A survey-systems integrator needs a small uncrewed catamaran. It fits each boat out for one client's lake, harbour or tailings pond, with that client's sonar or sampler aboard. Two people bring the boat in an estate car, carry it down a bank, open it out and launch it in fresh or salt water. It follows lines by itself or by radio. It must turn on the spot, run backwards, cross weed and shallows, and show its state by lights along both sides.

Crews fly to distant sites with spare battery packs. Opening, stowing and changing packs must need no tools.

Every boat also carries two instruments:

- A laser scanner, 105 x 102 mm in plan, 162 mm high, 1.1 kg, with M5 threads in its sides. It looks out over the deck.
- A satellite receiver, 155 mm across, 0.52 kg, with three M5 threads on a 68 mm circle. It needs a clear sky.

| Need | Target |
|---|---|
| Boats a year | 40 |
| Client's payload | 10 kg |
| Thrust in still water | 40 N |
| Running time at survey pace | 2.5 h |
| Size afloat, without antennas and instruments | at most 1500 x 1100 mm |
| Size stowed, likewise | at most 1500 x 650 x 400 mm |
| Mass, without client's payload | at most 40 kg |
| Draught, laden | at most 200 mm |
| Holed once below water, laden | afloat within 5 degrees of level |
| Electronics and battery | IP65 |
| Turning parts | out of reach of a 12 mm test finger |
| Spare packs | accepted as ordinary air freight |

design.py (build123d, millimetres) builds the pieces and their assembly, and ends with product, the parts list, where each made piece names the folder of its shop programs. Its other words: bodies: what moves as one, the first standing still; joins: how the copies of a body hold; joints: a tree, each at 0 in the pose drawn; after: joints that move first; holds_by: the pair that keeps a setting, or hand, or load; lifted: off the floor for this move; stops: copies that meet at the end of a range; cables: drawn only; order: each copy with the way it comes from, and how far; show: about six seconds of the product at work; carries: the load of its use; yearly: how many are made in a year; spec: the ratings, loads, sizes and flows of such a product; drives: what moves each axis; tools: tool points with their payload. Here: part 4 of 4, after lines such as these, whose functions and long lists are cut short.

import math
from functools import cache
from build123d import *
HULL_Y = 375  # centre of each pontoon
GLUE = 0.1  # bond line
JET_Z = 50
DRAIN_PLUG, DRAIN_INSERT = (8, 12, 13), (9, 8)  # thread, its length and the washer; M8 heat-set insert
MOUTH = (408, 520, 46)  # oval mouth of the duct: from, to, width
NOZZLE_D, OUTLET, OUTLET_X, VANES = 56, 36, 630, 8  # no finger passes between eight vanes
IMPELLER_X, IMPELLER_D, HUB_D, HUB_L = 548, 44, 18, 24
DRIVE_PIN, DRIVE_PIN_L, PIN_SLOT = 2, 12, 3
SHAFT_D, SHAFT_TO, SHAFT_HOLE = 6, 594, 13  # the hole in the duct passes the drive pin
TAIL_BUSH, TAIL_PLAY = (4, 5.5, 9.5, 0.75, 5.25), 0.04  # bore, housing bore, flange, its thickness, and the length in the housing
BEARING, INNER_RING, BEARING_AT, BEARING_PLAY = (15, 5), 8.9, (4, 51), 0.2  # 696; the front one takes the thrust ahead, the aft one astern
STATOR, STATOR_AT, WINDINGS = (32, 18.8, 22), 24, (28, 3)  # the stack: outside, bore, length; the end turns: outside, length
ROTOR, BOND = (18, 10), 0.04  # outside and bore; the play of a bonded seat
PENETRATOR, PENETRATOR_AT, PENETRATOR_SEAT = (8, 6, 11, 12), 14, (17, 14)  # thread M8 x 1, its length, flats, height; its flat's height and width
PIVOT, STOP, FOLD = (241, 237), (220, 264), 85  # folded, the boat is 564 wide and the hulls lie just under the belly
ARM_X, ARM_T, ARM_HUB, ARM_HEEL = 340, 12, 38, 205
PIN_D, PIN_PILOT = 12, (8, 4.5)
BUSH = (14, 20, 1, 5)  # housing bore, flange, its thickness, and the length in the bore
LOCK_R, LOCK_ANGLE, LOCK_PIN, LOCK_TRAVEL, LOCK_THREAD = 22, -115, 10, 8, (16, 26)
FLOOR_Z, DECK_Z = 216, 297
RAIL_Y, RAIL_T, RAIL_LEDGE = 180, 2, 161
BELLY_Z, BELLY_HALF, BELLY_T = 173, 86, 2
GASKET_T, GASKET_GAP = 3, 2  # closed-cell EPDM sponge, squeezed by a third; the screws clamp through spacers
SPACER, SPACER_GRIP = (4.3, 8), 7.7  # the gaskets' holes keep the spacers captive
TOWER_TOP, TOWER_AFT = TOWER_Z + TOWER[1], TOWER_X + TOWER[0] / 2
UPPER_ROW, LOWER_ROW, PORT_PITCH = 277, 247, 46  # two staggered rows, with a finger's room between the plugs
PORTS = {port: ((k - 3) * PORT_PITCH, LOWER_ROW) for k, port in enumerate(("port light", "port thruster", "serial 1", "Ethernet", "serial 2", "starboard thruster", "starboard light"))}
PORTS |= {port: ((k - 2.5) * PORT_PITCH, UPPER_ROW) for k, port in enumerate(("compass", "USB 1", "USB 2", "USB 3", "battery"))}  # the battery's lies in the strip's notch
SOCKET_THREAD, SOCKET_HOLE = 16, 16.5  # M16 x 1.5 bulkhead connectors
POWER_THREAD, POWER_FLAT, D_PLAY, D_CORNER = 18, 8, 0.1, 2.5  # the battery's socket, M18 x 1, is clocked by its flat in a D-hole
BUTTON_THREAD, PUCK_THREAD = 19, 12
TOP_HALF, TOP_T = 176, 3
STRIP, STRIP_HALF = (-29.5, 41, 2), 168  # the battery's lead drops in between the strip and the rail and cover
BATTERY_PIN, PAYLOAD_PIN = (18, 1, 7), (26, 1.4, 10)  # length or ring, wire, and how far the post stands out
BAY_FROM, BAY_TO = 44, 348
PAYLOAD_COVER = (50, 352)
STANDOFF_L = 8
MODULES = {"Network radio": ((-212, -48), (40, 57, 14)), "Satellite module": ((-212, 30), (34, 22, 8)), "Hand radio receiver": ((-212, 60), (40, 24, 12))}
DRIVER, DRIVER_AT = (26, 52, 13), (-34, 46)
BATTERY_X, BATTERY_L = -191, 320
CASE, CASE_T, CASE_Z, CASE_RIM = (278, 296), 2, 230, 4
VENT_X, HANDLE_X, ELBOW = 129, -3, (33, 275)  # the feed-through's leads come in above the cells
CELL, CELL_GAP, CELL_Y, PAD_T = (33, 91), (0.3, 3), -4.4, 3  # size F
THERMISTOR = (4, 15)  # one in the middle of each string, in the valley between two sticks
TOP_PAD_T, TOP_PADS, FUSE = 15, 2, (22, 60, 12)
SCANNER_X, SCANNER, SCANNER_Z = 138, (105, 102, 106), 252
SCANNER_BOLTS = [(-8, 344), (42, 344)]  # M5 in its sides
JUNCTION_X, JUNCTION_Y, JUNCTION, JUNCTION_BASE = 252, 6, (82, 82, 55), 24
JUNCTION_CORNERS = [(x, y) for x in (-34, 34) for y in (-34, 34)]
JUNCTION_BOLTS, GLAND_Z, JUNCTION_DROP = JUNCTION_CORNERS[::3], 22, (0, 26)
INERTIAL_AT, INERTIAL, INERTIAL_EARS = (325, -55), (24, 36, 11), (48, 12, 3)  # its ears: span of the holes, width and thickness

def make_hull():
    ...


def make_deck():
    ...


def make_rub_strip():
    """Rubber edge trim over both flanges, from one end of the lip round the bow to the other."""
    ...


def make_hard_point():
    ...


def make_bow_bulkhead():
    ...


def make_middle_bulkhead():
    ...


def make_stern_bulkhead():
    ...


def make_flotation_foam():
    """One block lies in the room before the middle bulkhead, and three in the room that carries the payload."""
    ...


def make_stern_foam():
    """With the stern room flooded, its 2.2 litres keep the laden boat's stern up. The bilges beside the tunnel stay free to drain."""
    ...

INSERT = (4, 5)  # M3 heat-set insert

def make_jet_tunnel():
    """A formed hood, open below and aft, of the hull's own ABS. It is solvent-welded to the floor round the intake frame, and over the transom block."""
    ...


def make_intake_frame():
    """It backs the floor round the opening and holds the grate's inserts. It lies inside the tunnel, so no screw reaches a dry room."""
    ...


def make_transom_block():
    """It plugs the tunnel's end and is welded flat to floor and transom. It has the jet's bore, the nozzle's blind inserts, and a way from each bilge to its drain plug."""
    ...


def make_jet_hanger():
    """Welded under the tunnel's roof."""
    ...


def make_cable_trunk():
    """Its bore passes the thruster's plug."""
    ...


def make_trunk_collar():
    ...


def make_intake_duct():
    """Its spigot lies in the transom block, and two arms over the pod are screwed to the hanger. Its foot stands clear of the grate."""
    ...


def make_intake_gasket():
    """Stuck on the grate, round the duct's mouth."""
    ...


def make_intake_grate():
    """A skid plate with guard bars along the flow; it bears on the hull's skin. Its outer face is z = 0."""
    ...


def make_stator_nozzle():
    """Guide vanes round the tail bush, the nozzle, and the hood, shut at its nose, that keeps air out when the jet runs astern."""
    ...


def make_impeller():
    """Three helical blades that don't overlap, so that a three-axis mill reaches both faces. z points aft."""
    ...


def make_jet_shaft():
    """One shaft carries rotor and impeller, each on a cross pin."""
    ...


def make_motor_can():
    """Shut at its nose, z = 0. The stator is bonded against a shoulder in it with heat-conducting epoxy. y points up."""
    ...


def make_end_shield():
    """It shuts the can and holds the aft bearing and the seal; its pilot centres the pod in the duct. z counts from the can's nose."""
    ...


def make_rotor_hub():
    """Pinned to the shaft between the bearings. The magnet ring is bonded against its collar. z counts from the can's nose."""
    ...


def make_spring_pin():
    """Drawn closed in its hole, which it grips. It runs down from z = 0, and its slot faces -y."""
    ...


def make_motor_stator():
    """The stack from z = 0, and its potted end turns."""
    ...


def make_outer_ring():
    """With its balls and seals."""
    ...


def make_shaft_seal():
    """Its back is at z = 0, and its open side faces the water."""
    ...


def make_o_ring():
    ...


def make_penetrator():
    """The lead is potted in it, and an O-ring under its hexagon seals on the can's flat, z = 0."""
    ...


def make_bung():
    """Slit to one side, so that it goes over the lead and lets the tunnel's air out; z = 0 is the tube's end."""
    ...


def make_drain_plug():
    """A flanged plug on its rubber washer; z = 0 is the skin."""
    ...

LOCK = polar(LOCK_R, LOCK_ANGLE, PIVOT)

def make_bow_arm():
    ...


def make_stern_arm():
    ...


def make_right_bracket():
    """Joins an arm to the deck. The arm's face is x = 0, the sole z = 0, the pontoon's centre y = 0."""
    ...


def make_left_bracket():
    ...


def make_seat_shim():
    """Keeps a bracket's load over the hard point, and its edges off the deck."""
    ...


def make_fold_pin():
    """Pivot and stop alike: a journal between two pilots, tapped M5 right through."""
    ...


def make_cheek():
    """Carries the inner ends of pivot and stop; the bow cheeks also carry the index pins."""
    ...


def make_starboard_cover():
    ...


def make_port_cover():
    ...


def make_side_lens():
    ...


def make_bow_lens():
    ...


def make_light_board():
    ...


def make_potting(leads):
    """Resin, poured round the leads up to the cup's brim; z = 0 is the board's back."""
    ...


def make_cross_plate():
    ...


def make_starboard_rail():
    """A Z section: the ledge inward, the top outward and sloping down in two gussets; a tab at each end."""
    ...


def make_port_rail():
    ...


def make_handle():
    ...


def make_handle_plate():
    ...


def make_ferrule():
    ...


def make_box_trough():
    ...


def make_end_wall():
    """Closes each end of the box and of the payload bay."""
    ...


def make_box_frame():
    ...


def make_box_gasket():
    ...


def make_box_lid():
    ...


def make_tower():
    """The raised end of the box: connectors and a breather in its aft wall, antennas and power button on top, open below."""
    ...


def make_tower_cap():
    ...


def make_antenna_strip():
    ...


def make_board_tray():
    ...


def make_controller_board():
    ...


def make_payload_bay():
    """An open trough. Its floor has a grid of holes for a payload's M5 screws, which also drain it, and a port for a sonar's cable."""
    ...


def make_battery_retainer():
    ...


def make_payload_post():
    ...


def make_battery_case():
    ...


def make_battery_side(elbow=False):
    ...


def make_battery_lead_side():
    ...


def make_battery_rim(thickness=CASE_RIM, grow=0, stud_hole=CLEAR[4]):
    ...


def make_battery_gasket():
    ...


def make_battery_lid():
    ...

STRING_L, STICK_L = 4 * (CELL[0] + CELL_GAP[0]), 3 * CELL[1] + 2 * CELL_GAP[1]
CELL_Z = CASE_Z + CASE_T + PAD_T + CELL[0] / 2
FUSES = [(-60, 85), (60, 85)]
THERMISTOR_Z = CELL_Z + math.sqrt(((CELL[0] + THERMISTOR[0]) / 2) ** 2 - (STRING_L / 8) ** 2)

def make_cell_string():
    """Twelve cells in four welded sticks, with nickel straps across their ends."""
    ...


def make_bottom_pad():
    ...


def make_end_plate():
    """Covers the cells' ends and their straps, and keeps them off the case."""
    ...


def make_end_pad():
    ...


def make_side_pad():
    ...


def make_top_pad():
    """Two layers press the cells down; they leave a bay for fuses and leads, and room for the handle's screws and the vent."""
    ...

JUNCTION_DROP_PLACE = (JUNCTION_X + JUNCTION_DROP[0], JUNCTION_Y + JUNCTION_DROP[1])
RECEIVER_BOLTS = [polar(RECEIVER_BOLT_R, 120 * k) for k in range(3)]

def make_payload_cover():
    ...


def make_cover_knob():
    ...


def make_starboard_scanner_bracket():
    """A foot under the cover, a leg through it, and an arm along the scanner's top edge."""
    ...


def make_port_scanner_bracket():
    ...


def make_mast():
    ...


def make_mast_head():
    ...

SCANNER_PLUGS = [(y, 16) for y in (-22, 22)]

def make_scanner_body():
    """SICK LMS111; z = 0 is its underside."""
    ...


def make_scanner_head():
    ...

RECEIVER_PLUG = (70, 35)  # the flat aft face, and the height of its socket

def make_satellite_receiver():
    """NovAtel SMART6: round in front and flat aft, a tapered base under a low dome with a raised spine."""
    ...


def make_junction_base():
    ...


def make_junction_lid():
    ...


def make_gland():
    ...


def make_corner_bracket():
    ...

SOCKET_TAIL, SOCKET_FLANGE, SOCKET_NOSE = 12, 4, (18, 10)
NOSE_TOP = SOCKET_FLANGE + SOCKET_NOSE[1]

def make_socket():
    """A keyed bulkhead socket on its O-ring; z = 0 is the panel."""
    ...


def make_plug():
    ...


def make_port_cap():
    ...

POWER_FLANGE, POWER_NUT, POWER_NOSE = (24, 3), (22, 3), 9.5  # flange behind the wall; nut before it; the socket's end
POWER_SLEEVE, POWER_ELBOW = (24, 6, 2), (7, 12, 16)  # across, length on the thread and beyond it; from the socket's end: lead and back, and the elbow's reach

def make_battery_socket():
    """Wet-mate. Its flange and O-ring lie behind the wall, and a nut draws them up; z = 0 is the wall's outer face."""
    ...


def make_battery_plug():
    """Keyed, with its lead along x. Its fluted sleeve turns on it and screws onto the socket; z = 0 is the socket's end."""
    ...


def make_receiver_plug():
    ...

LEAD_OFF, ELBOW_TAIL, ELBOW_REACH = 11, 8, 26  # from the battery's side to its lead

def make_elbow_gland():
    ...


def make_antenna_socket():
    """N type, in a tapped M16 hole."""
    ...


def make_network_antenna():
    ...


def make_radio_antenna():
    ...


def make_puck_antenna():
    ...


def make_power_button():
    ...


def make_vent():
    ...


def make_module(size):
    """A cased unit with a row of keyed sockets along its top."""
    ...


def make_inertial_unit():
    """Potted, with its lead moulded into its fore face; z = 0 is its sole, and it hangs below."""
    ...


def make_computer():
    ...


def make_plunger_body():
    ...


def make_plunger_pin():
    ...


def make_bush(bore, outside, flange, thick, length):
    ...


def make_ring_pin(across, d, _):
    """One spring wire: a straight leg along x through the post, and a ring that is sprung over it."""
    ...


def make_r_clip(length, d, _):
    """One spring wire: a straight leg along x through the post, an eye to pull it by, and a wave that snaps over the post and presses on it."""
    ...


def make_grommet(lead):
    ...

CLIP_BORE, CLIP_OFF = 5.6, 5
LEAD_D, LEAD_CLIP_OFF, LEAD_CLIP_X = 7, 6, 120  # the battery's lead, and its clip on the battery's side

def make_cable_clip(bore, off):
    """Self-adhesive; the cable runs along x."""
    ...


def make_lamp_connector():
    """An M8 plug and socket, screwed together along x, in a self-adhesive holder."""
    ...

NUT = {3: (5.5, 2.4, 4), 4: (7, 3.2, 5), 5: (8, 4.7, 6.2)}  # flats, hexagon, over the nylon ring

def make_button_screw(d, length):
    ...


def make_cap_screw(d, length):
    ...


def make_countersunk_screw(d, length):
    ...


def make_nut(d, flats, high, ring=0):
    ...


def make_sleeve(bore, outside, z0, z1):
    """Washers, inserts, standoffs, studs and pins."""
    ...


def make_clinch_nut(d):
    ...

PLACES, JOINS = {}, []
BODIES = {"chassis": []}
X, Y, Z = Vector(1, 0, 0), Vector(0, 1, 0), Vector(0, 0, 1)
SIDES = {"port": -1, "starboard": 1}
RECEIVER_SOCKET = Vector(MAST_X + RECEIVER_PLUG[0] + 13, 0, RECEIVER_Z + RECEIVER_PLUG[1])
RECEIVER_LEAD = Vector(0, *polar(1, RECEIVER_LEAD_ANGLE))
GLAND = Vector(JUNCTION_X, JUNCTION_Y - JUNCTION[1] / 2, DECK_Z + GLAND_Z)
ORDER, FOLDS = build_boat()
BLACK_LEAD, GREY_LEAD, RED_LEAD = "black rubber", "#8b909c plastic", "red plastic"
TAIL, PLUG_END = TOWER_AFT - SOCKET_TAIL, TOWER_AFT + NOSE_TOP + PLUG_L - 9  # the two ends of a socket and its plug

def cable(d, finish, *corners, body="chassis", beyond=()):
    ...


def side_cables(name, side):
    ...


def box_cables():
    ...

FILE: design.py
def battery_cables():
    """The strings' tabs are folded over their tops. The feed-through's cores come straight in over the cells, and are crimped to
    tabs, fuses and thermistors in the open bay, with the lid off."""
    at = lambda x, y, z: (BATTERY_X + x, y, z)
    pitch, crown = CELL[0] + CELL_GAP[0], CELL_Z + CELL[0] / 2
    tab, level, tail = CELL_Y + STICK_L / 2 - 12, crown + FUSE[2] - 4, CASE[1] / 2 - ELBOW_TAIL
    core = lambda across, up, y: (at(ELBOW[0] + across, y, ELBOW[1] + up), at(ELBOW[0] + across, tail, ELBOW[1] + up))
    wires = []
    for end, (x, y) in zip((-1, 1), FUSES):
        plus, minus, outer, inner = end * 3.5 * pitch, end * 0.5 * pitch, x + end * FUSE[1] / 2, x - end * FUSE[1] / 2
        wires += [
            cable(2.5, RED_LEAD, at(plus, tab, crown), at(plus, tab, level), at(plus, y, level), at(outer, y, level)),
            cable(2.5, RED_LEAD, at(inner, y, level), at(end * 17, y, level), at(end * 17, y + 18, level), *core(2 * end, -3, 116 - 4 * end)),
            cable(2.5, BLACK_LEAD, at(minus, tab, crown), at(minus, tab, ELBOW[1] + 3), *core(2 * end, 3, tab + 4 - 4 * end))]
        for k in (-0.6, 0.6):  # the thermistor's leads lie in the valley as far as the bay
            valley, rise = end * STRING_L / 2 + k, 104 + end * k
            wires.append(cable(1, GREY_LEAD, at(valley, CELL_Y + THERMISTOR[1] / 2, THERMISTOR_Z), at(valley, rise, THERMISTOR_Z), at(valley, rise, ELBOW[1] + 6), *core(1.4 * end + k, 6, rise + 24)))
    # Nothing crosses above the battery's lead: it lifts out with the battery, through the slot round the antenna strip.
    lane, slot_y, slot_x, high = CASE[1] / 2 + LEAD_OFF, (STRIP_HALF + RAIL_Y - RAIL_T) / 2, (STRIP[1] + PAYLOAD_COVER[0]) / 2, UPPER_ROW + 5
    (y, z), x, clipped = PORTS["battery"], TOWER_AFT + POWER_NOSE + POWER_ELBOW[0], CASE[1] / 2 + GLUE + LEAD_CLIP_OFF
    return [*wires, cable(LEAD_D, BLACK_LEAD, at(ELBOW[0] + ELBOW_REACH, lane, ELBOW[1]), at(LEAD_CLIP_X - 45, lane, ELBOW[1]), at(LEAD_CLIP_X - 15, clipped, ELBOW[1]), at(LEAD_CLIP_X + 15, clipped, ELBOW[1]),
                          (-10, slot_y, high), (slot_x, slot_y, high), (slot_x, y + 62, high), (x, y + 28, z), (x, y + POWER_ELBOW[2], z))]


def sensor_cables():
    """They hang slack in the bay, so that the cover can be lifted and laid aside."""
    x, z, sag = SCANNER_X + SCANNER[0] / 2 + 28, SCANNER_Z + SCANNER_PLUGS[0][1], 195
    (near, _), (far, _) = SCANNER_PLUGS
    mouth, strip = RECEIVER_SOCKET + X * 17 + RECEIVER_LEAD * 16, lambda y: (JUNCTION_X, JUNCTION_Y + y, GLAND.Z)
    out = lambda port, y, z=sag: ((PLUG_END, *PORTS[port]), (PLUG_END + 18, *PORTS[port]), (PLUG_END + 30, y, z))
    compass = Vector(INERTIAL_AT[0] - INERTIAL[0] / 2, INERTIAL_AT[1], DECK_Z - TOP_T - INERTIAL[2] / 2)
    return [
        cable(4, BLACK_LEAD, *out("compass", -108, sag + 20), (270, -100, sag + 20), compass - X * 30, compass),
        cable(5, BLACK_LEAD, *out("serial 1", -78), (300, -78, sag), (300, near, z), (x, near, z)),
        cable(5, BLACK_LEAD, *out("Ethernet", -68), (285, -68, sag), (285, far, z), (x, far, z)),
        cable(5.5, BLACK_LEAD, strip(7), strip(JUNCTION_DROP[1]), (*JUNCTION_DROP_PLACE, 255), (300, 78, 235), (300, 78, sag), *out("serial 2", 78)[::-1]),
        {"d": 6, "finish": GREY_LEAD, "through": [["chassis", list(p), list(Vector(way).normalized())] for p, way in (
            (mouth, RECEIVER_LEAD), ((399, -36, 390), (-0.5, -0.35, -0.8)), ((330, -70, 336), (-0.85, -0.35, -0.38)), ((278, -86, 316), (-1, 0, -0.1)), (GLAND - Y * 21, Y), (strip(-7), Y))]},
    ]


CABLES = [*side_cables("port", -1), *side_cables("starboard", 1), *box_cables(), *battery_cables(), *sensor_cables()]


SHEET, PLATE, PROFILE, STAINLESS, ACETAL = "aluminium 5052-H32", "aluminium 6061-T6", "aluminium 6063-T6", "stainless steel 316", "acetal (POM)"
BLACK, TOP, GREY, YELLOW, OPAL = "#1d1f23 paint", "#45484d paint", "#6d7075 paint", "#f2a516 paint", "#e4e6ea plastic"
ANODISED = "black anodised aluminium"
MOTOR = "frameless brushless motor 32 x 22, bore 10, sensorless, 480 KV, 14.4 V 10 A, 0.2 N m in a water-cooled housing"
PLUNGER = "index plunger M16x1.5, pin 10, travel 8, with rest position, stainless"
LASER = "laser scanner LMS111, 12 V 10 W, IP67"


def made(folder, material, finish, **more):
    return {"folder": folder, "material": material, "finish": finish, **more}


def unit(name, material, finish, grams, **more):
    return {"bought": name, "material": material, "finish": finish, "grams": grams, **more}


def steel(name):
    return {"bought": name, "material": "stainless steel", "finish": "stainless steel"}


def locking(name):
    return steel(f"{name} with nylon patch")


def male(d, pitch, span):
    return [{"male": True, "d": d, "pitch": pitch, "from": [0, 0, span[0]], "to": [0, 0, span[1]]}]


def female(d, pitch, places, z0, z1):
    return [{"male": False, "d": d, "pitch": pitch, "from": [*p, z0], "to": [*p, z1]} for p in places]


SOCKET_THREADS = male(SOCKET_THREAD, 1.5, (0, -SOCKET_TAIL)) + male(SOCKET_NOSE[0], 1, (SOCKET_FLANGE, NOSE_TOP))
RING_THREAD = female(SOCKET_NOSE[0], 1, [(0, 0)], 0, -9)


def copies(piece, shape):
    return [place * shape for place in PLACES[piece]]


if __name__ == "__main__":
    assembly = Compound(children=[
        *copies("Hull", make_hull()),  # Hull
        *copies("Deck", make_deck()),  # Deck
        *copies("Bow bulkhead", make_bow_bulkhead()),  # Bow bulkhead
        *copies("Middle bulkhead", make_middle_bulkhead()),  # Middle bulkhead
        *copies("Stern bulkhead", make_stern_bulkhead()),  # Stern bulkhead
        *copies("Flotation foam", make_flotation_foam()),  # Flotation foam
        *copies("Stern foam", make_stern_foam()),  # Stern foam
        *copies("Hard point", make_hard_point()),  # Hard point
        *copies("Jet tunnel", make_jet_tunnel()),  # Jet tunnel
        *copies("Intake frame", make_intake_frame()),  # Intake frame
        *copies("Transom block", make_transom_block()),  # Transom block
        *copies("Jet hanger", make_jet_hanger()),  # Jet hanger
        *copies("Cable trunk", make_cable_trunk()),  # Cable trunk
        *copies("Trunk collar", make_trunk_collar()),  # Trunk collar
        *copies("Intake duct", make_intake_duct()),  # Intake duct
        *copies("Intake grate", make_intake_grate()),  # Intake grate
        *copies("Intake gasket", make_intake_gasket()),  # Intake gasket
        *copies("Stator nozzle", make_stator_nozzle()),  # Stator nozzle
        *copies("Impeller", make_impeller()),  # Impeller
        *copies("Jet shaft", make_jet_shaft()),  # Jet shaft
        *copies("Motor can", make_motor_can()),  # Motor can
        *copies("End shield", make_end_shield()),  # End shield
        *copies("Rotor hub", make_rotor_hub()),  # Rotor hub
        *copies("Bow arm", make_bow_arm()),  # Bow arm
        *copies("Stern arm", make_stern_arm()),  # Stern arm
        *copies("Right bracket", make_right_bracket()),  # Right bracket
        *copies("Left bracket", make_left_bracket()),  # Left bracket
        *copies("Seat shim", make_seat_shim()),  # Seat shim
        *copies("Fold pin", make_fold_pin()),  # Fold pin
        *copies("Cheek", make_cheek()),  # Cheek
        *copies("Port cover", make_port_cover()),  # Port cover
        *copies("Starboard cover", make_starboard_cover()),  # Starboard cover
        *copies("Side lens", make_side_lens()),  # Side lens
        *copies("Bow lens", make_bow_lens()),  # Bow lens
        *copies("Light board", make_light_board()),  # Light board
        *copies("Cross plate", make_cross_plate()),  # Cross plate
        *copies("Port rail", make_port_rail()),  # Port rail
        *copies("Starboard rail", make_starboard_rail()),  # Starboard rail
        *copies("Handle", make_handle()),  # Handle
        *copies("Handle plate", make_handle_plate()),  # Handle plate
        *copies("Ferrule", make_ferrule()),  # Ferrule
        *copies("Box trough", make_box_trough()),  # Box trough
        *copies("End wall", make_end_wall()),  # End wall
        *copies("Box frame", make_box_frame()),  # Box frame
        *copies("Box gasket", make_box_gasket()),  # Box gasket
        *copies("Box lid", make_box_lid()),  # Box lid
        *copies("Tower", make_tower()),  # Tower
        *copies("Tower cap", make_tower_cap()),  # Tower cap
        *copies("Antenna strip", make_antenna_strip()),  # Antenna strip
        *copies("Board tray", make_board_tray()),  # Board tray
        *copies("Controller board", make_controller_board()),  # Controller board
        *copies("Payload bay", make_payload_bay()),  # Payload bay
        *copies("Battery retainer", make_battery_retainer()),  # Battery retainer
        *copies("Payload post", make_payload_post()),  # Payload post
        *copies("Battery case", make_battery_case()),  # Battery case
        *copies("Battery side", make_battery_side()),  # Battery side
        *copies("Battery lead side", make_battery_lead_side()),  # Battery lead side
        *copies("Battery rim", make_battery_rim()),  # Battery rim
        *copies("Battery gasket", make_battery_gasket()),  # Battery gasket
        *copies("Battery lid", make_battery_lid()),  # Battery lid
        *copies("Bottom pad", make_bottom_pad()),  # Bottom pad
        *copies("Top pad", make_top_pad()),  # Top pad
        *copies("Side pad", make_side_pad()),  # Side pad
        *copies("End pad", make_end_pad()),  # End pad
        *copies("End plate", make_end_plate()),  # End plate
        *copies("Payload cover", make_payload_cover()),  # Payload cover
        *copies("Cover knob", make_cover_knob()),  # Cover knob
        *copies("Port scanner bracket", make_port_scanner_bracket()),  # Port scanner bracket
        *copies("Starboard scanner bracket", make_starboard_scanner_bracket()),  # Starboard scanner bracket
        *copies("Mast", make_mast()),  # Mast
        *copies("Mast head", make_mast_head()),  # Mast head
        *copies("Rub strip", make_rub_strip()),  # Rub strip
        *copies("Motor stator", make_motor_stator()),  # Motor stator
        *copies("Motor rotor", make_sleeve(ROTOR[1], ROTOR[0], 0, STATOR[2])),  # Motor rotor
        *copies("Bearing inner ring", make_sleeve(SHAFT_D, INNER_RING, 0, BEARING[1])),  # Bearing inner ring
        *copies("Bearing outer ring", make_outer_ring()),  # Bearing outer ring
        *copies("Shaft seal", make_shaft_seal()),  # Shaft seal
        *copies("O-ring", make_o_ring()),  # O-ring
        *copies("Penetrator", make_penetrator()),  # Penetrator
        *copies("Tail bush", make_bush(*TAIL_BUSH)),  # Tail bush
        *copies("Bung", make_bung()),  # Bung
        *copies("Drain plug", make_drain_plug()),  # Drain plug
        *copies("Drive pin", make_sleeve(0, DRIVE_PIN, 0, DRIVE_PIN_L)),  # Drive pin
        *copies("Spring pin", make_spring_pin()),  # Spring pin
        *copies("Bush", make_bush(PIN_D, *BUSH)),  # Bush
        *copies("Index pin body", make_plunger_body()),  # Index pin body
        *copies("Index pin", make_plunger_pin()),  # Index pin
        *copies("Cable clip", make_cable_clip(CLIP_BORE, CLIP_OFF)),  # Cable clip
        *copies("Lead clip", make_cable_clip(LEAD_D, LEAD_CLIP_OFF)),  # Lead clip
        *copies("Lamp connector", make_lamp_connector()),  # Lamp connector
        *copies("Side potting", make_potting((-1, 1))),  # Side potting
        *copies("Bow potting", make_potting((1,))),  # Bow potting
        *copies("Thruster grommet", make_grommet("thruster")),  # Thruster grommet
        *copies("Light grommet", make_grommet("light")),  # Light grommet
        *copies("Ring pin", make_ring_pin(*PAYLOAD_PIN)),  # Ring pin
        *copies("Battery pin", make_r_clip(*BATTERY_PIN)),  # Battery pin
        *copies("Computer", make_computer()),  # Computer
        *copies("Network radio", make_module(MODULES["Network radio"][1])),  # Network radio
        *copies("Inertial unit", make_inertial_unit()),  # Inertial unit
        *copies("Satellite module", make_module(MODULES["Satellite module"][1])),  # Satellite module
        *copies("Hand radio receiver", make_module(MODULES["Hand radio receiver"][1])),  # Hand radio receiver
        *copies("Motor driver", make_module(DRIVER)),  # Motor driver
        *copies("Thruster socket", make_socket()),  # Thruster socket
        *copies("Battery socket", make_battery_socket()),  # Battery socket
        *copies("Light socket", make_socket()),  # Light socket
        *copies("USB socket", make_socket()),  # USB socket
        *copies("Serial socket", make_socket()),  # Serial socket
        *copies("Ethernet socket", make_socket()),  # Ethernet socket
        *copies("Compass socket", make_socket()),  # Compass socket
        *copies("Cable plug", make_plug()),  # Cable plug
        *copies("Battery plug", make_battery_plug()),  # Battery plug
        *copies("Port cap", make_port_cap()),  # Port cap
        *copies("Power button", make_power_button()),  # Power button
        *copies("Antenna socket", make_antenna_socket()),  # Antenna socket
        *copies("Network antenna", make_network_antenna()),  # Network antenna
        *copies("Radio antenna", make_radio_antenna()),  # Radio antenna
        *copies("Puck antenna", make_puck_antenna()),  # Puck antenna
        *copies("Cell string", make_cell_string()),  # Cell string
        *copies("Thermistor", make_sleeve(0, THERMISTOR[0], -THERMISTOR[1] / 2, THERMISTOR[1] / 2)),  # Thermistor

        *copies("Fuse holder", make_module(FUSE)),  # Fuse holder
        *copies("Elbow gland", make_elbow_gland()),  # Elbow gland
        *copies("Vent", make_vent()),  # Vent
        *copies("Scanner body", make_scanner_body()),  # Scanner body
        *copies("Scanner head", make_scanner_head()),  # Scanner head
        *copies("Junction base", make_junction_base()),  # Junction base
        *copies("Junction lid", make_junction_lid()),  # Junction lid
        *copies("Gland", make_gland()),  # Gland
        *copies("Satellite receiver", make_satellite_receiver()),  # Satellite receiver
        *copies("Receiver plug", make_receiver_plug()),  # Receiver plug
        *copies("Corner bracket", make_corner_bracket()),  # Corner bracket
        *copies("Bulkhead nut", make_nut(16, 22, 5)),  # Bulkhead nut
        *copies("Panel nut M18", make_nut(POWER_THREAD, *POWER_NUT)),  # Panel nut M18
        *copies("Screw M3x6", make_button_screw(3, 6)),  # Screw M3x6
        *copies("Screw M3x25", make_button_screw(3, 25)),  # Screw M3x25
        *copies("Screw M4x8", make_button_screw(4, 8)),  # Screw M4x8
        *copies("Screw M4x10", make_button_screw(4, 10)),  # Screw M4x10
        *copies("Screw M5x10", make_button_screw(5, 10)),  # Screw M5x10
        *copies("Screw M5x12", make_button_screw(5, 12)),  # Screw M5x12
        *copies("Screw M5x14", make_button_screw(5, 14)),  # Screw M5x14
        *copies("Screw M5x16", make_button_screw(5, 16)),  # Screw M5x16
        *copies("Screw M5x20", make_button_screw(5, 20)),  # Screw M5x20
        *copies("Cap screw M3x8", make_cap_screw(3, 8)),  # Cap screw M3x8
        *copies("Cap screw M3x12", make_cap_screw(3, 12)),  # Cap screw M3x12
        *copies("Cap screw M3x16", make_cap_screw(3, 16)),  # Cap screw M3x16
        *copies("Countersunk screw M3x10", make_countersunk_screw(3, 10)),  # Countersunk screw M3x10
        *copies("Countersunk screw M5x12", make_countersunk_screw(5, 12)),  # Countersunk screw M5x12
        *copies("Lock nut M3", make_nut(3, *NUT[3])),  # Lock nut M3
        *copies("Lock nut M4", make_nut(4, *NUT[4])),  # Lock nut M4
        *copies("Clinch nut M4", make_clinch_nut(4)),  # Clinch nut M4
        *copies("Lock nut M5", make_nut(5, *NUT[5])),  # Lock nut M5
        *copies("Clinch nut M5", make_clinch_nut(5)),  # Clinch nut M5
        *copies("Thin nut M16", make_nut(16, 24, 8)),  # Thin nut M16
        *copies("Thin nut M6", make_nut(6, 10, 3)),  # Thin nut M6
        *copies("Spacer M4", make_sleeve(*SPACER, 0, GASKET_GAP)),  # Spacer M4
        *copies("Sealing washer M5", make_sleeve(5.7, 10, 0, 1)),  # Sealing washer M5
        *copies("Washer M5", make_sleeve(5.3, 15, 0, 1)),  # Washer M5
        *copies("Stud M4x10", make_sleeve(0, 4, 0, 10)),  # Stud M4x10
        *copies("Stud M4x15", make_sleeve(0, 4, 0, 15)),  # Stud M4x15
        *copies("Standoff M3", make_sleeve(3, 4.2, 0, STANDOFF_L)),  # Standoff M3
        *copies("Insert M3", make_sleeve(3, INSERT[0], -INSERT[1], 0)),  # Insert M3
        *copies("Insert M8", make_sleeve(DRAIN_PLUG[0], DRAIN_INSERT[0], -DRAIN_INSERT[1], 0)),  # Insert M8
    ])

product = {
    "name": "Survey catamaran",
    "yearly": 40,
    "pieces": {
        "Hull": made("hull", "ABS", "black plastic"),
        "Deck": made("deck", "ABS", "#26282b plastic"),
        "Bow bulkhead": made("bow_bulkhead", "ABS", "grey plastic"),
        "Middle bulkhead": made("middle_bulkhead", "ABS", "grey plastic"),
        "Stern bulkhead": made("stern_bulkhead", "ABS", "grey plastic"),
        "Flotation foam": made("flotation_foam", "foam", "white plastic"),
        "Stern foam": made("stern_foam", "foam", "white plastic"),
        "Hard point": made("hard_point", PLATE, "aluminium"),
        "Jet tunnel": made("jet_tunnel", "ABS", "black plastic"),
        "Intake frame": made("intake_frame", "ABS", "black plastic"),
        "Transom block": made("transom_block", "ABS", "black plastic"),
        "Jet hanger": made("jet_hanger", "ABS", "black plastic"),
        "Cable trunk": made("cable_trunk", "ABS", "black plastic"),
        "Trunk collar": made("trunk_collar", "ABS", "black plastic"),
        "Intake duct": made("intake_duct", "PA12", "dark grey paint"),
        "Intake grate": made("intake_grate", SHEET, ANODISED),
        "Intake gasket": made("intake_gasket", "foam", "black rubber"),
        "Stator nozzle": made("stator_nozzle", "PA12", "dark grey plastic"),
        "Impeller": made("impeller", ACETAL, "black plastic"),
        "Jet shaft": made("jet_shaft", STAINLESS, "stainless steel"),
        "Motor can": made("motor_can", PLATE, ANODISED),
        "End shield": made("end_shield", PLATE, ANODISED),
        "Rotor hub": made("rotor_hub", STAINLESS, "stainless steel"),
        "Bow arm": made("bow_arm", PLATE, BLACK),
        "Stern arm": made("stern_arm", PLATE, BLACK),
        "Right bracket": made("right_bracket", SHEET, BLACK),
        "Left bracket": made("left_bracket", SHEET, BLACK),
        "Seat shim": made("seat_shim", SHEET, BLACK),
        "Fold pin": made("fold_pin", "stainless steel 1.4462 (duplex)", "stainless steel"),
        "Cheek": made("cheek", PLATE, BLACK),
        "Port cover": made("port_cover", SHEET, YELLOW),
        "Starboard cover": made("starboard_cover", SHEET, YELLOW),
        "Side lens": made("side_lens", "acrylic", OPAL),
        "Bow lens": made("bow_lens", "acrylic", OPAL),
        "Light board": made("light_board", "FR4", "white plastic"),
        "Cross plate": made("cross_plate", PLATE, BLACK),
        "Port rail": made("port_rail", SHEET, BLACK),
        "Starboard rail": made("starboard_rail", SHEET, BLACK),
        "Handle": made("handle", PROFILE, BLACK),
        "Handle plate": made("handle_plate", SHEET, BLACK),
        "Ferrule": made("ferrule", PLATE, BLACK),
        "Box trough": made("box_trough", SHEET, GREY),
        "End wall": made("end_wall", SHEET, GREY),
        "Box frame": made("box_frame", SHEET, GREY),
        "Box gasket": made("box_gasket", "foam", "black rubber"),
        "Box lid": made("box_lid", SHEET, BLACK),
        "Tower": made("tower", PROFILE, BLACK),
        "Tower cap": made("tower_cap", SHEET, BLACK),
        "Antenna strip": made("antenna_strip", SHEET, TOP),
        "Board tray": made("board_tray", SHEET, "aluminium"),
        "Controller board": made("controller_board", "FR4", "green plastic"),
        "Payload bay": made("payload_bay", SHEET, GREY),
        "Battery retainer": made("battery_retainer", STAINLESS, "stainless steel"),
        "Payload post": made("payload_post", STAINLESS, "stainless steel"),
        "Battery case": made("battery_case", SHEET, BLACK),
        "Battery side": made("battery_side", SHEET, BLACK),
        "Battery lead side": made("battery_lead_side", SHEET, BLACK),
        "Battery rim": made("battery_rim", SHEET, BLACK),
        "Battery gasket": made("battery_gasket", "foam", "black rubber"),
        "Battery lid": made("battery_lid", SHEET, TOP),
        "Bottom pad": made("bottom_pad", "foam", "dark grey plastic"),
        "Top pad": made("top_pad", "foam", "dark grey plastic"),
        "Side pad": made("side_pad", "foam", "dark grey plastic"),
        "End pad": made("end_pad", "foam", "dark grey plastic"),
        "End plate": made("end_plate", "ABS", "grey plastic"),
        "Payload cover": made("payload_cover", SHEET, TOP),
        "Cover knob": made("cover_knob", PLATE, BLACK),
        "Port scanner bracket": made("port_scanner_bracket", SHEET, BLACK),
        "Starboard scanner bracket": made("starboard_scanner_bracket", SHEET, BLACK),
        "Mast": made("mast", PLATE, BLACK),
        "Mast head": made("mast_head", PLATE, "white paint"),
        "Rub strip": unit("EPDM edge trim for 5 mm, 2.7 m", "rubber EPDM", "black rubber", 115, flexible=True),
        "Motor stator": unit(MOTOR, "laminated silicon steel, with potted copper windings", "copper", 88),
        "Motor rotor": unit(MOTOR, "steel ring with neodymium magnets", "nickel", 29),
        "Bearing inner ring": steel("BEARING 696"),
        "Bearing outer ring": steel("BEARING 696"),
        "Shaft seal": unit("rotary shaft seal 6 x 12 x 4, double lip, FKM, with a stainless spring, to 10,000 rpm", "rubber FKM", "black rubber", 0.6),
        "O-ring": {"bought": "ORING 32x2", "material": "rubber NBR", "finish": "black rubber"},
        "Penetrator": unit("potted cable penetrator M8 x 1 with O-ring, on a three-core 6 mm lead, 20 A, IP68", "aluminium, anodised", ANODISED, 3, threads=male(PENETRATOR[0], 1, (0, -PENETRATOR[1]))),
        "Tail bush": unit("flanged plain bush 4 x 5.5 x 6, flange 9.5, plastic", "filled pps, for running under water", "dark grey plastic", 0.2),
        "Bung": unit("slit rubber bung for a 25 mm bore and a 6 mm lead", "rubber EPDM", "black rubber", 12),
        "Drain plug": unit("drain plug M8 x 12 with hexagon socket and captive EPDM washer, stainless 316", STAINLESS, "stainless steel", 8, threads=male(DRAIN_PLUG[0], 1.25, (0, -DRAIN_PLUG[1]))),
        "Drive pin": steel("ISO2338 2x12"),
        "Spring pin": unit("slotted spring pin ISO 8752 2 x 10, heavy duty, 2.82 kN", "spring steel", "oiled spring steel", 0.146, flexible=True),
        "Bush": unit("flanged plain bush 12 x 14 x 6, flange 20, plastic", "filled pa6 with solid lubricant", "dark grey plastic", 0.6),
        "Index pin body": unit(PLUNGER, "stainless steel", "stainless steel", 38, threads=male(16, 1.5, (-1, -LOCK_THREAD[1]))),
        "Index pin": unit(PLUNGER, "stainless steel pin with a pa6 knob", "black plastic", 38),
        "Cable clip": unit("self-adhesive cable clip 5 mm", "pa6", "black plastic", 1),
        "Lead clip": unit("self-adhesive cable clamp 7 mm", "pa6", "black plastic", 1),
        "Lamp connector": unit("sealed M8 plug and socket, 3 pins, 3 A, IP67, in a self-adhesive holder", "brass and TPU", "black plastic", 9),
        "Side potting": unit("polyurethane potting resin, 3 ml", "polyurethane resin", "black plastic", 3.3),
        "Bow potting": unit("polyurethane potting resin, 3 ml", "polyurethane resin", "black plastic", 3.3),
        "Thruster grommet": unit("rubber grommet for a 25 mm hole, 25 x 19, 2 mm panel", "rubber", "black rubber", 3, flexible=True),
        "Light grommet": unit("rubber grommet for a 12 mm hole, 12 x 8, 2 mm panel", "rubber", "black rubber", 0.95, flexible=True),
        "Ring pin": unit("quick pin with spring ring, a clip of 1.4 mm wire, stainless", "stainless spring steel", "stainless steel", 1.2, flexible=True),
        "Battery pin": unit("R-clip 1 x 18, for a 5 to 6 mm pin, of 1 mm spring wire, stainless", "stainless spring steel", "stainless steel", 0.25, flexible=True),
        "Computer": unit("Pico-ITX computer with heat sink, 12 V (9 to 30) 10 W", "FR4 and aluminium", "green plastic", 210),
        "Network radio": unit("2.4 GHz network radio module, 12 V (9 to 24) 5 W", "ABS", "dark grey plastic", 70),
        "Inertial unit": unit("nine-axis inertial unit with compass, potted, with a 0.5 m screened lead, I2C, 5 V 0.3 W, IP67", "ABS", "dark grey plastic", 20),
        "Satellite module": unit("5 Hz GPS receiver module, 5 V 0.3 W", "ABS", "dark grey plastic", 12),
        "Hand radio receiver": unit("2.4 GHz hand radio receiver, 6 channels, 5 V 0.2 W", "ABS", "dark grey plastic", 14),
        "Motor driver": unit("reversible sensorless brushless speed controller, 7 to 26 V, 30 A", "aluminium", "blue paint", 40),
        "Thruster socket": unit("wet-mate bulkhead socket M16, 4 pins, 20 A, IP68", "brass and neoprene", "dark grey paint", 32, threads=SOCKET_THREADS),
        "Battery socket": unit("keyed wet-mate bulkhead socket M18 x 1 with flat, rear-mounted on its O-ring, 9 pins, 10 A a pin, IP68", "brass and neoprene", "dark grey paint", 30, threads=male(POWER_THREAD, 1, (-1, POWER_NOSE))),
        "Light socket": unit("sealed bulkhead socket M16, 3 pins, 4 A, IP68", "brass and neoprene", "dark grey paint", 20, threads=SOCKET_THREADS),
        "USB socket": unit("sealed USB bulkhead socket M16, IP67", "brass and neoprene", "dark grey paint", 16, threads=SOCKET_THREADS),
        "Serial socket": unit("sealed serial bulkhead socket M16, 6 pins, 12 V 2.5 A, IP67", "brass and neoprene", "dark grey paint", 18, threads=SOCKET_THREADS),
        "Ethernet socket": unit("sealed Ethernet bulkhead socket M16, IP67", "brass and neoprene", "dark grey paint", 18, threads=SOCKET_THREADS),
        "Compass socket": unit("sealed bulkhead socket M16, 4 pins, 2 A, IP68", "brass and neoprene", "dark grey paint", 18, threads=SOCKET_THREADS),
        "Cable plug": unit("keyed cable plug with locking sleeve M18, moulded on its lead, IP68", "brass and neoprene", "black plastic", 20, threads=RING_THREAD),
        "Battery plug": unit("angled keyed wet-mate plug with locking sleeve M18, 9 pins, 10 A a pin, moulded on its lead, IP68", "brass and neoprene", "black plastic", 25, threads=female(POWER_THREAD, 1, [(0, 0)], 0, -POWER_SLEEVE[1])),
        "Port cap": unit("protective cap M18", "pa6", "black plastic", 4, threads=RING_THREAD),
        "Power button": unit("panel push button 19 mm, latching, raised, 5 A, lit 12 to 24 V, IP67", "aluminium", BLACK, 16, threads=male(BUTTON_THREAD, 1, (0, -12))),
        "Antenna socket": unit("N-type bulkhead socket with O-ring and coaxial lead", "brass, nickel plated", "nickel", 32, threads=male(16, 1.5, (0, -10)) + male(16, 1.058, (6, 18))),
        "Network antenna": unit("2.4 GHz rod antenna 8 dBi, N plug", "glass fibre", "black plastic", 170, threads=female(16, 1.058, [(0, 0)], 0, -9)),
        "Radio antenna": unit("hand radio rod antenna, N plug", "glass fibre", "black plastic", 170, threads=female(16, 1.058, [(0, 0)], 0, -9)),
        "Puck antenna": unit("GPS puck antenna 50 mm, M12 stud, IP67", "ASA", "black plastic", 60, threads=male(PUCK_THREAD, 1, (0, -10))),
        "Cell string": unit("NiMH battery, 12 F cells in series, 14.4 V 14.5 Ah, shrink-wrapped, with thermal fuse", "steel", "#3c8a4a plastic", 3150),
        "Thermistor": unit("NTC thermistor 10 kOhm, B 3950, insulated probe 4 x 15 with two leads", "epoxy resin", "black plastic", 0.5),
        "Fuse holder": unit("blade fuse 20 A in a sealed holder", "pa6", "black plastic", 18),
        "Elbow gland": unit("elbow feed-through M16, moulded on its lead, with 9 flying cores of 150 mm, IP68", "pa6", "black plastic", 14, threads=male(16, 1.5, (0, -ELBOW_TAIL))),
        "Vent": unit("membrane vent M6 x 0.75, IP67", "pa6", "black plastic", 1, threads=male(6, 0.75, (0, -6))),
        "Scanner body": unit(LASER, "aluminium", "#9a9da0 paint", 850, threads=[{"male": False, "d": 5, "pitch": 0.8, "from": [x, s * SCANNER[1] / 2, z - SCANNER_Z], "to": [x, s * (SCANNER[1] / 2 - 9), z - SCANNER_Z]} for x, z in SCANNER_BOLTS for s in (-1, 1)]),
        "Scanner head": unit(LASER, "PC", "#1e1f21 plastic", 250),
        "Junction base": unit("junction box 82 x 82 with brass inserts and terminal strip, IP66", "PC", "#c3c8cf plastic", 85, threads=[*female(4, 0.7, JUNCTION_BOLTS, 0, 9), *female(4, 0.7, JUNCTION_CORNERS, JUNCTION_BASE, JUNCTION_BASE - 9)]),
        "Junction lid": unit("clear lid 82 x 82 with gasket, for a junction box", "PC", "clear", 55),
        "Gland": unit("dome-nut strain relief with M16 thread for a 6 mm lead, nylon, IP68", "pa6", "black plastic", 8, threads=male(16, 1.5, (0, -8))),
        "Satellite receiver": unit("GNSS smart antenna, 12 V 3 W, IP67", "ASA", "white plastic", 520, threads=[*female(5, 0.8, RECEIVER_BOLTS, 0, 10), {"male": True, "d": 18, "pitch": 1, "from": [RECEIVER_PLUG[0] + 3, 0, RECEIVER_PLUG[1]], "to": [RECEIVER_PLUG[0] + 13, 0, RECEIVER_PLUG[1]]}]),
        "Receiver plug": unit("angled circular plug, 14 pins, IP67", "pa6", "black plastic", 25, threads=RING_THREAD),
        "Corner bracket": unit("die-cast corner bracket 21 x 21 x 18", "aluminium", BLACK, 8),
        "Bulkhead nut": unit("locknut M16 x 1.5 for glands", "brass, nickel plated", "nickel", 8, threads=female(16, 1.5, [(0, 0)], 0, 5)),
        "Panel nut M18": unit("panel nut M18 x 1, 22 across flats", "brass, nickel plated", "nickel", 4, threads=female(POWER_THREAD, 1, [(0, 0)], 0, POWER_NUT[1])),
        "Screw M3x6": locking("ISO7380 M3x6"),
        "Screw M3x25": steel("ISO7380 M3x25"),
        "Screw M4x8": locking("ISO7380 M4x8"),
        "Screw M4x10": locking("ISO7380 M4x10"),
        "Screw M5x10": locking("ISO7380 M5x10"),
        "Screw M5x12": locking("ISO7380 M5x12"),
        "Screw M5x14": locking("ISO7380 M5x14"),
        "Screw M5x16": locking("ISO7380 M5x16"),
        "Screw M5x20": locking("ISO7380 M5x20"),
        "Cap screw M3x8": locking("ISO4762 M3x8"),
        "Cap screw M3x12": locking("ISO4762 M3x12"),
        "Cap screw M3x16": locking("ISO4762 M3x16"),
        "Countersunk screw M3x10": locking("ISO10642 M3x10"),
        "Countersunk screw M5x12": locking("ISO10642 M5x12"),
        "Lock nut M3": steel("ISO10511 M3"),
        "Lock nut M4": steel("ISO10511 M4"),
        "Clinch nut M4": steel("CLINCH M4"),
        "Lock nut M5": steel("ISO7040 M5"),
        "Clinch nut M5": steel("CLINCH M5"),
        "Thin nut M16": steel("ISO4035 M16x1.5"),
        "Thin nut M6": steel("ISO4035 M6x0.75"),
        "Spacer M4": unit("spacer ring M4 x 2, plain, outside 8", "aluminium", "aluminium", 0.2),
        "Sealing washer M5": unit("bonded seal M5, 5.7 x 10 x 1, stainless and nitrile", "stainless steel", "stainless steel", 0.4),
        "Washer M5": unit("large washer ISO7093 M5, 15 x 1, stainless", "stainless steel", "stainless steel", 1.2),
        "Stud M4x10": steel("STUD M4x10"),
        "Stud M4x15": {**steel("STUD M4x15"), "finish": TOP},
        "Standoff M3": steel("STANDOFF M3x8"),
        "Insert M3": {"bought": "INSERT M3x5"},
        "Insert M8": {"bought": "INSERT M8x8"},
    },
    "bodies": BODIES,
    # Bushes, bearings, seals, drive pins and clinch parts are drawn at nominal size; they are sold oversize or knurled
    # ABS is solvent-welded to ABS with a gap-filling cement.
    # Screws without a lock nut come with a dry nylon patch (DIN 267-28). No liquid thread lock is used: it would crack ABS, PC and acrylic.
    # The screws through hull and deck are bedded in solvent-free MS polymer sealant.
    "joins": JOINS,
    # Each lock's spring and rest position are inside the bought plunger. The pin is pulled and parked while the boat stands on
    # its hulls, which holds the arms on their stops and leaves the pin unloaded; only then is the boat lifted.
    "joints": [joint for name, side in SIDES.items() for joint in (
        {"name": f"{name} lock", "type": "slide", "on": "chassis", "moves": f"{name} lock", "at": [-ARM_X, side * LOCK[0], LOCK[1]], "axis": [1, 0, 0], "range": [0, LOCK_TRAVEL]},
        {"name": f"{name} fold", "type": "hinge", "on": "chassis", "moves": f"{name} side", "at": [0, side * PIVOT[0], PIVOT[1]], "axis": [-side, 0, 0], "range": [0, FOLD],
         "after": {f"{name} lock": LOCK_TRAVEL}, "holds_by": [FOLDS[name]["lock"], FOLDS[name]["arm"]], "lifted": True},
        {"name": f"{name} jet", "type": "hinge", "on": f"{name} side", "moves": f"{name} impeller", "at": [IMPELLER_X, side * HULL_Y, JET_Z], "axis": [-1, 0, 0]})],
    "stops": [{"joint": f"{name} fold", "at": angle, "between": [FOLDS[name]["arm"], FOLDS[name]["stop"]]} for name in SIDES for angle in (0, FOLD)],
    # 480 rpm/V is 0.02 N m/A: full thrust takes 9.2 A, and the driver's limit is 12; direct drive at 4,850 rpm.
    "drives": [{"joint": f"{name} jet", "by": FOLDS[name]["motor"], "rated": 0.184, "peak": 0.24, "speed": 29100} for name in SIDES],
    "tools": [{"on": "Payload bay-1", "at": [(BAY_FROM + BAY_TO) / 2, 0, BELLY_Z + BELLY_T], "payload_kg": 10}],
    "carries": [{"on": ["Payload bay-1"], "newtons": 100}],
    # Battery, 14.4 V: two strings, each with a 20 A fuse and its own four pins of the nine-pin plug (2 and 3 plus, 4 and 5 minus; 6 and 7
    #   plus, 8 and 9 minus). They meet only in the boat, at the XT60 plug of the controller board.
    #   Off the boat, each string is charged on its own channel at 2 A, to -dV. Both thermistors lie between pin 1 and pin 4:
    #   the charger stops at 3 kOhm, which is 37 C in both strings, or 45 C in one with the other at 25.
    # Switched 14.4 V, 28 A: the power button pulls in a 40 A relay; pressing it again cuts both drives and all else.
    #   Each jet: 15 A fuse, XT60 lead and pulse lead to its sensorless 30 A driver (limited to 12 A), thruster socket, and the pod's lead, whose three cores are spliced to the windings inside the can.
    #   The phases run in cores of 1 mm2; from driver to socket they are PTFE-insulated and twisted.
    #   Each side's lights: a 0.5 A fuse, two low-side switches and a three-core line, 0.13 A a colour at most. It is soldered to every board
    #   under the potting, and parts at sealed connectors before the first lamp and before the bow lamp.
    # 12 V, 3 A: computer and network radio.  12 V, fused at 2.5 A: both serial sockets, and so the scanner and the satellite receiver.
    #   Their converters run at up to 98% duty: the rails hold 12 V down to a battery of 12.5 V, and the scanner's 10.8 V down to 11.4 V,
    #   when the cells are flat. At 10.7 V both switch off, and the drivers stop the jets; the lights have flashed their warning from 13 V.
    # 5 V, 1 A: microcontroller, RS-232 transceiver, satellite module (serial), hand radio receiver (pulses), and through the compass
    #   socket the inertial unit (I2C at 100 kHz).
    # The microcontroller measures the battery.
    # The computer has the Ethernet, USB and serial sockets, the radio and, by RS-232, the microcontroller; the antennas have coaxial leads.
    # The microcontroller's and the computer's software is no part of this design.
    "cables": CABLES,
    "order": ORDER,
    "show": [
        {"light": True, "seconds": 0.3},
        {"move": {"port jet": 1440, "starboard jet": 1440}, "seconds": 1.5, "steady": True},
        {"move": {"port jet": 2160, "starboard jet": 720}, "seconds": 1, "steady": True},
        {"move": {"port lock": LOCK_TRAVEL, "starboard lock": LOCK_TRAVEL}, "seconds": 0.3},
        {"move": {"port fold": FOLD, "starboard fold": FOLD}, "seconds": 1.5},
        {"move": {"port fold": 0, "starboard fold": 0}, "seconds": 1.5},
        {"move": {"port lock": 0, "starboard lock": 0}, "seconds": 0.3},
    ],
    # With 35 W of electronics and lights, the 418 Wh last 2.5 hours at cruise (167 W) and 1.4 hours at full thrust (291 W).
    "spec": {"size": [1350, 980, None], "grams": 30200, "volts": 14.4, "watts": 167, "ip": 65, "run_hours": 2.5,
             "flows": [{"of": "water", "bar": 0.2, "in": [(MOUTH[0] + MOUTH[1]) / 2, side * HULL_Y, 25], "out": [OUTLET_X - 4, side * HULL_Y, JET_Z], "bore": 8} for side in SIDES.values()]},
}
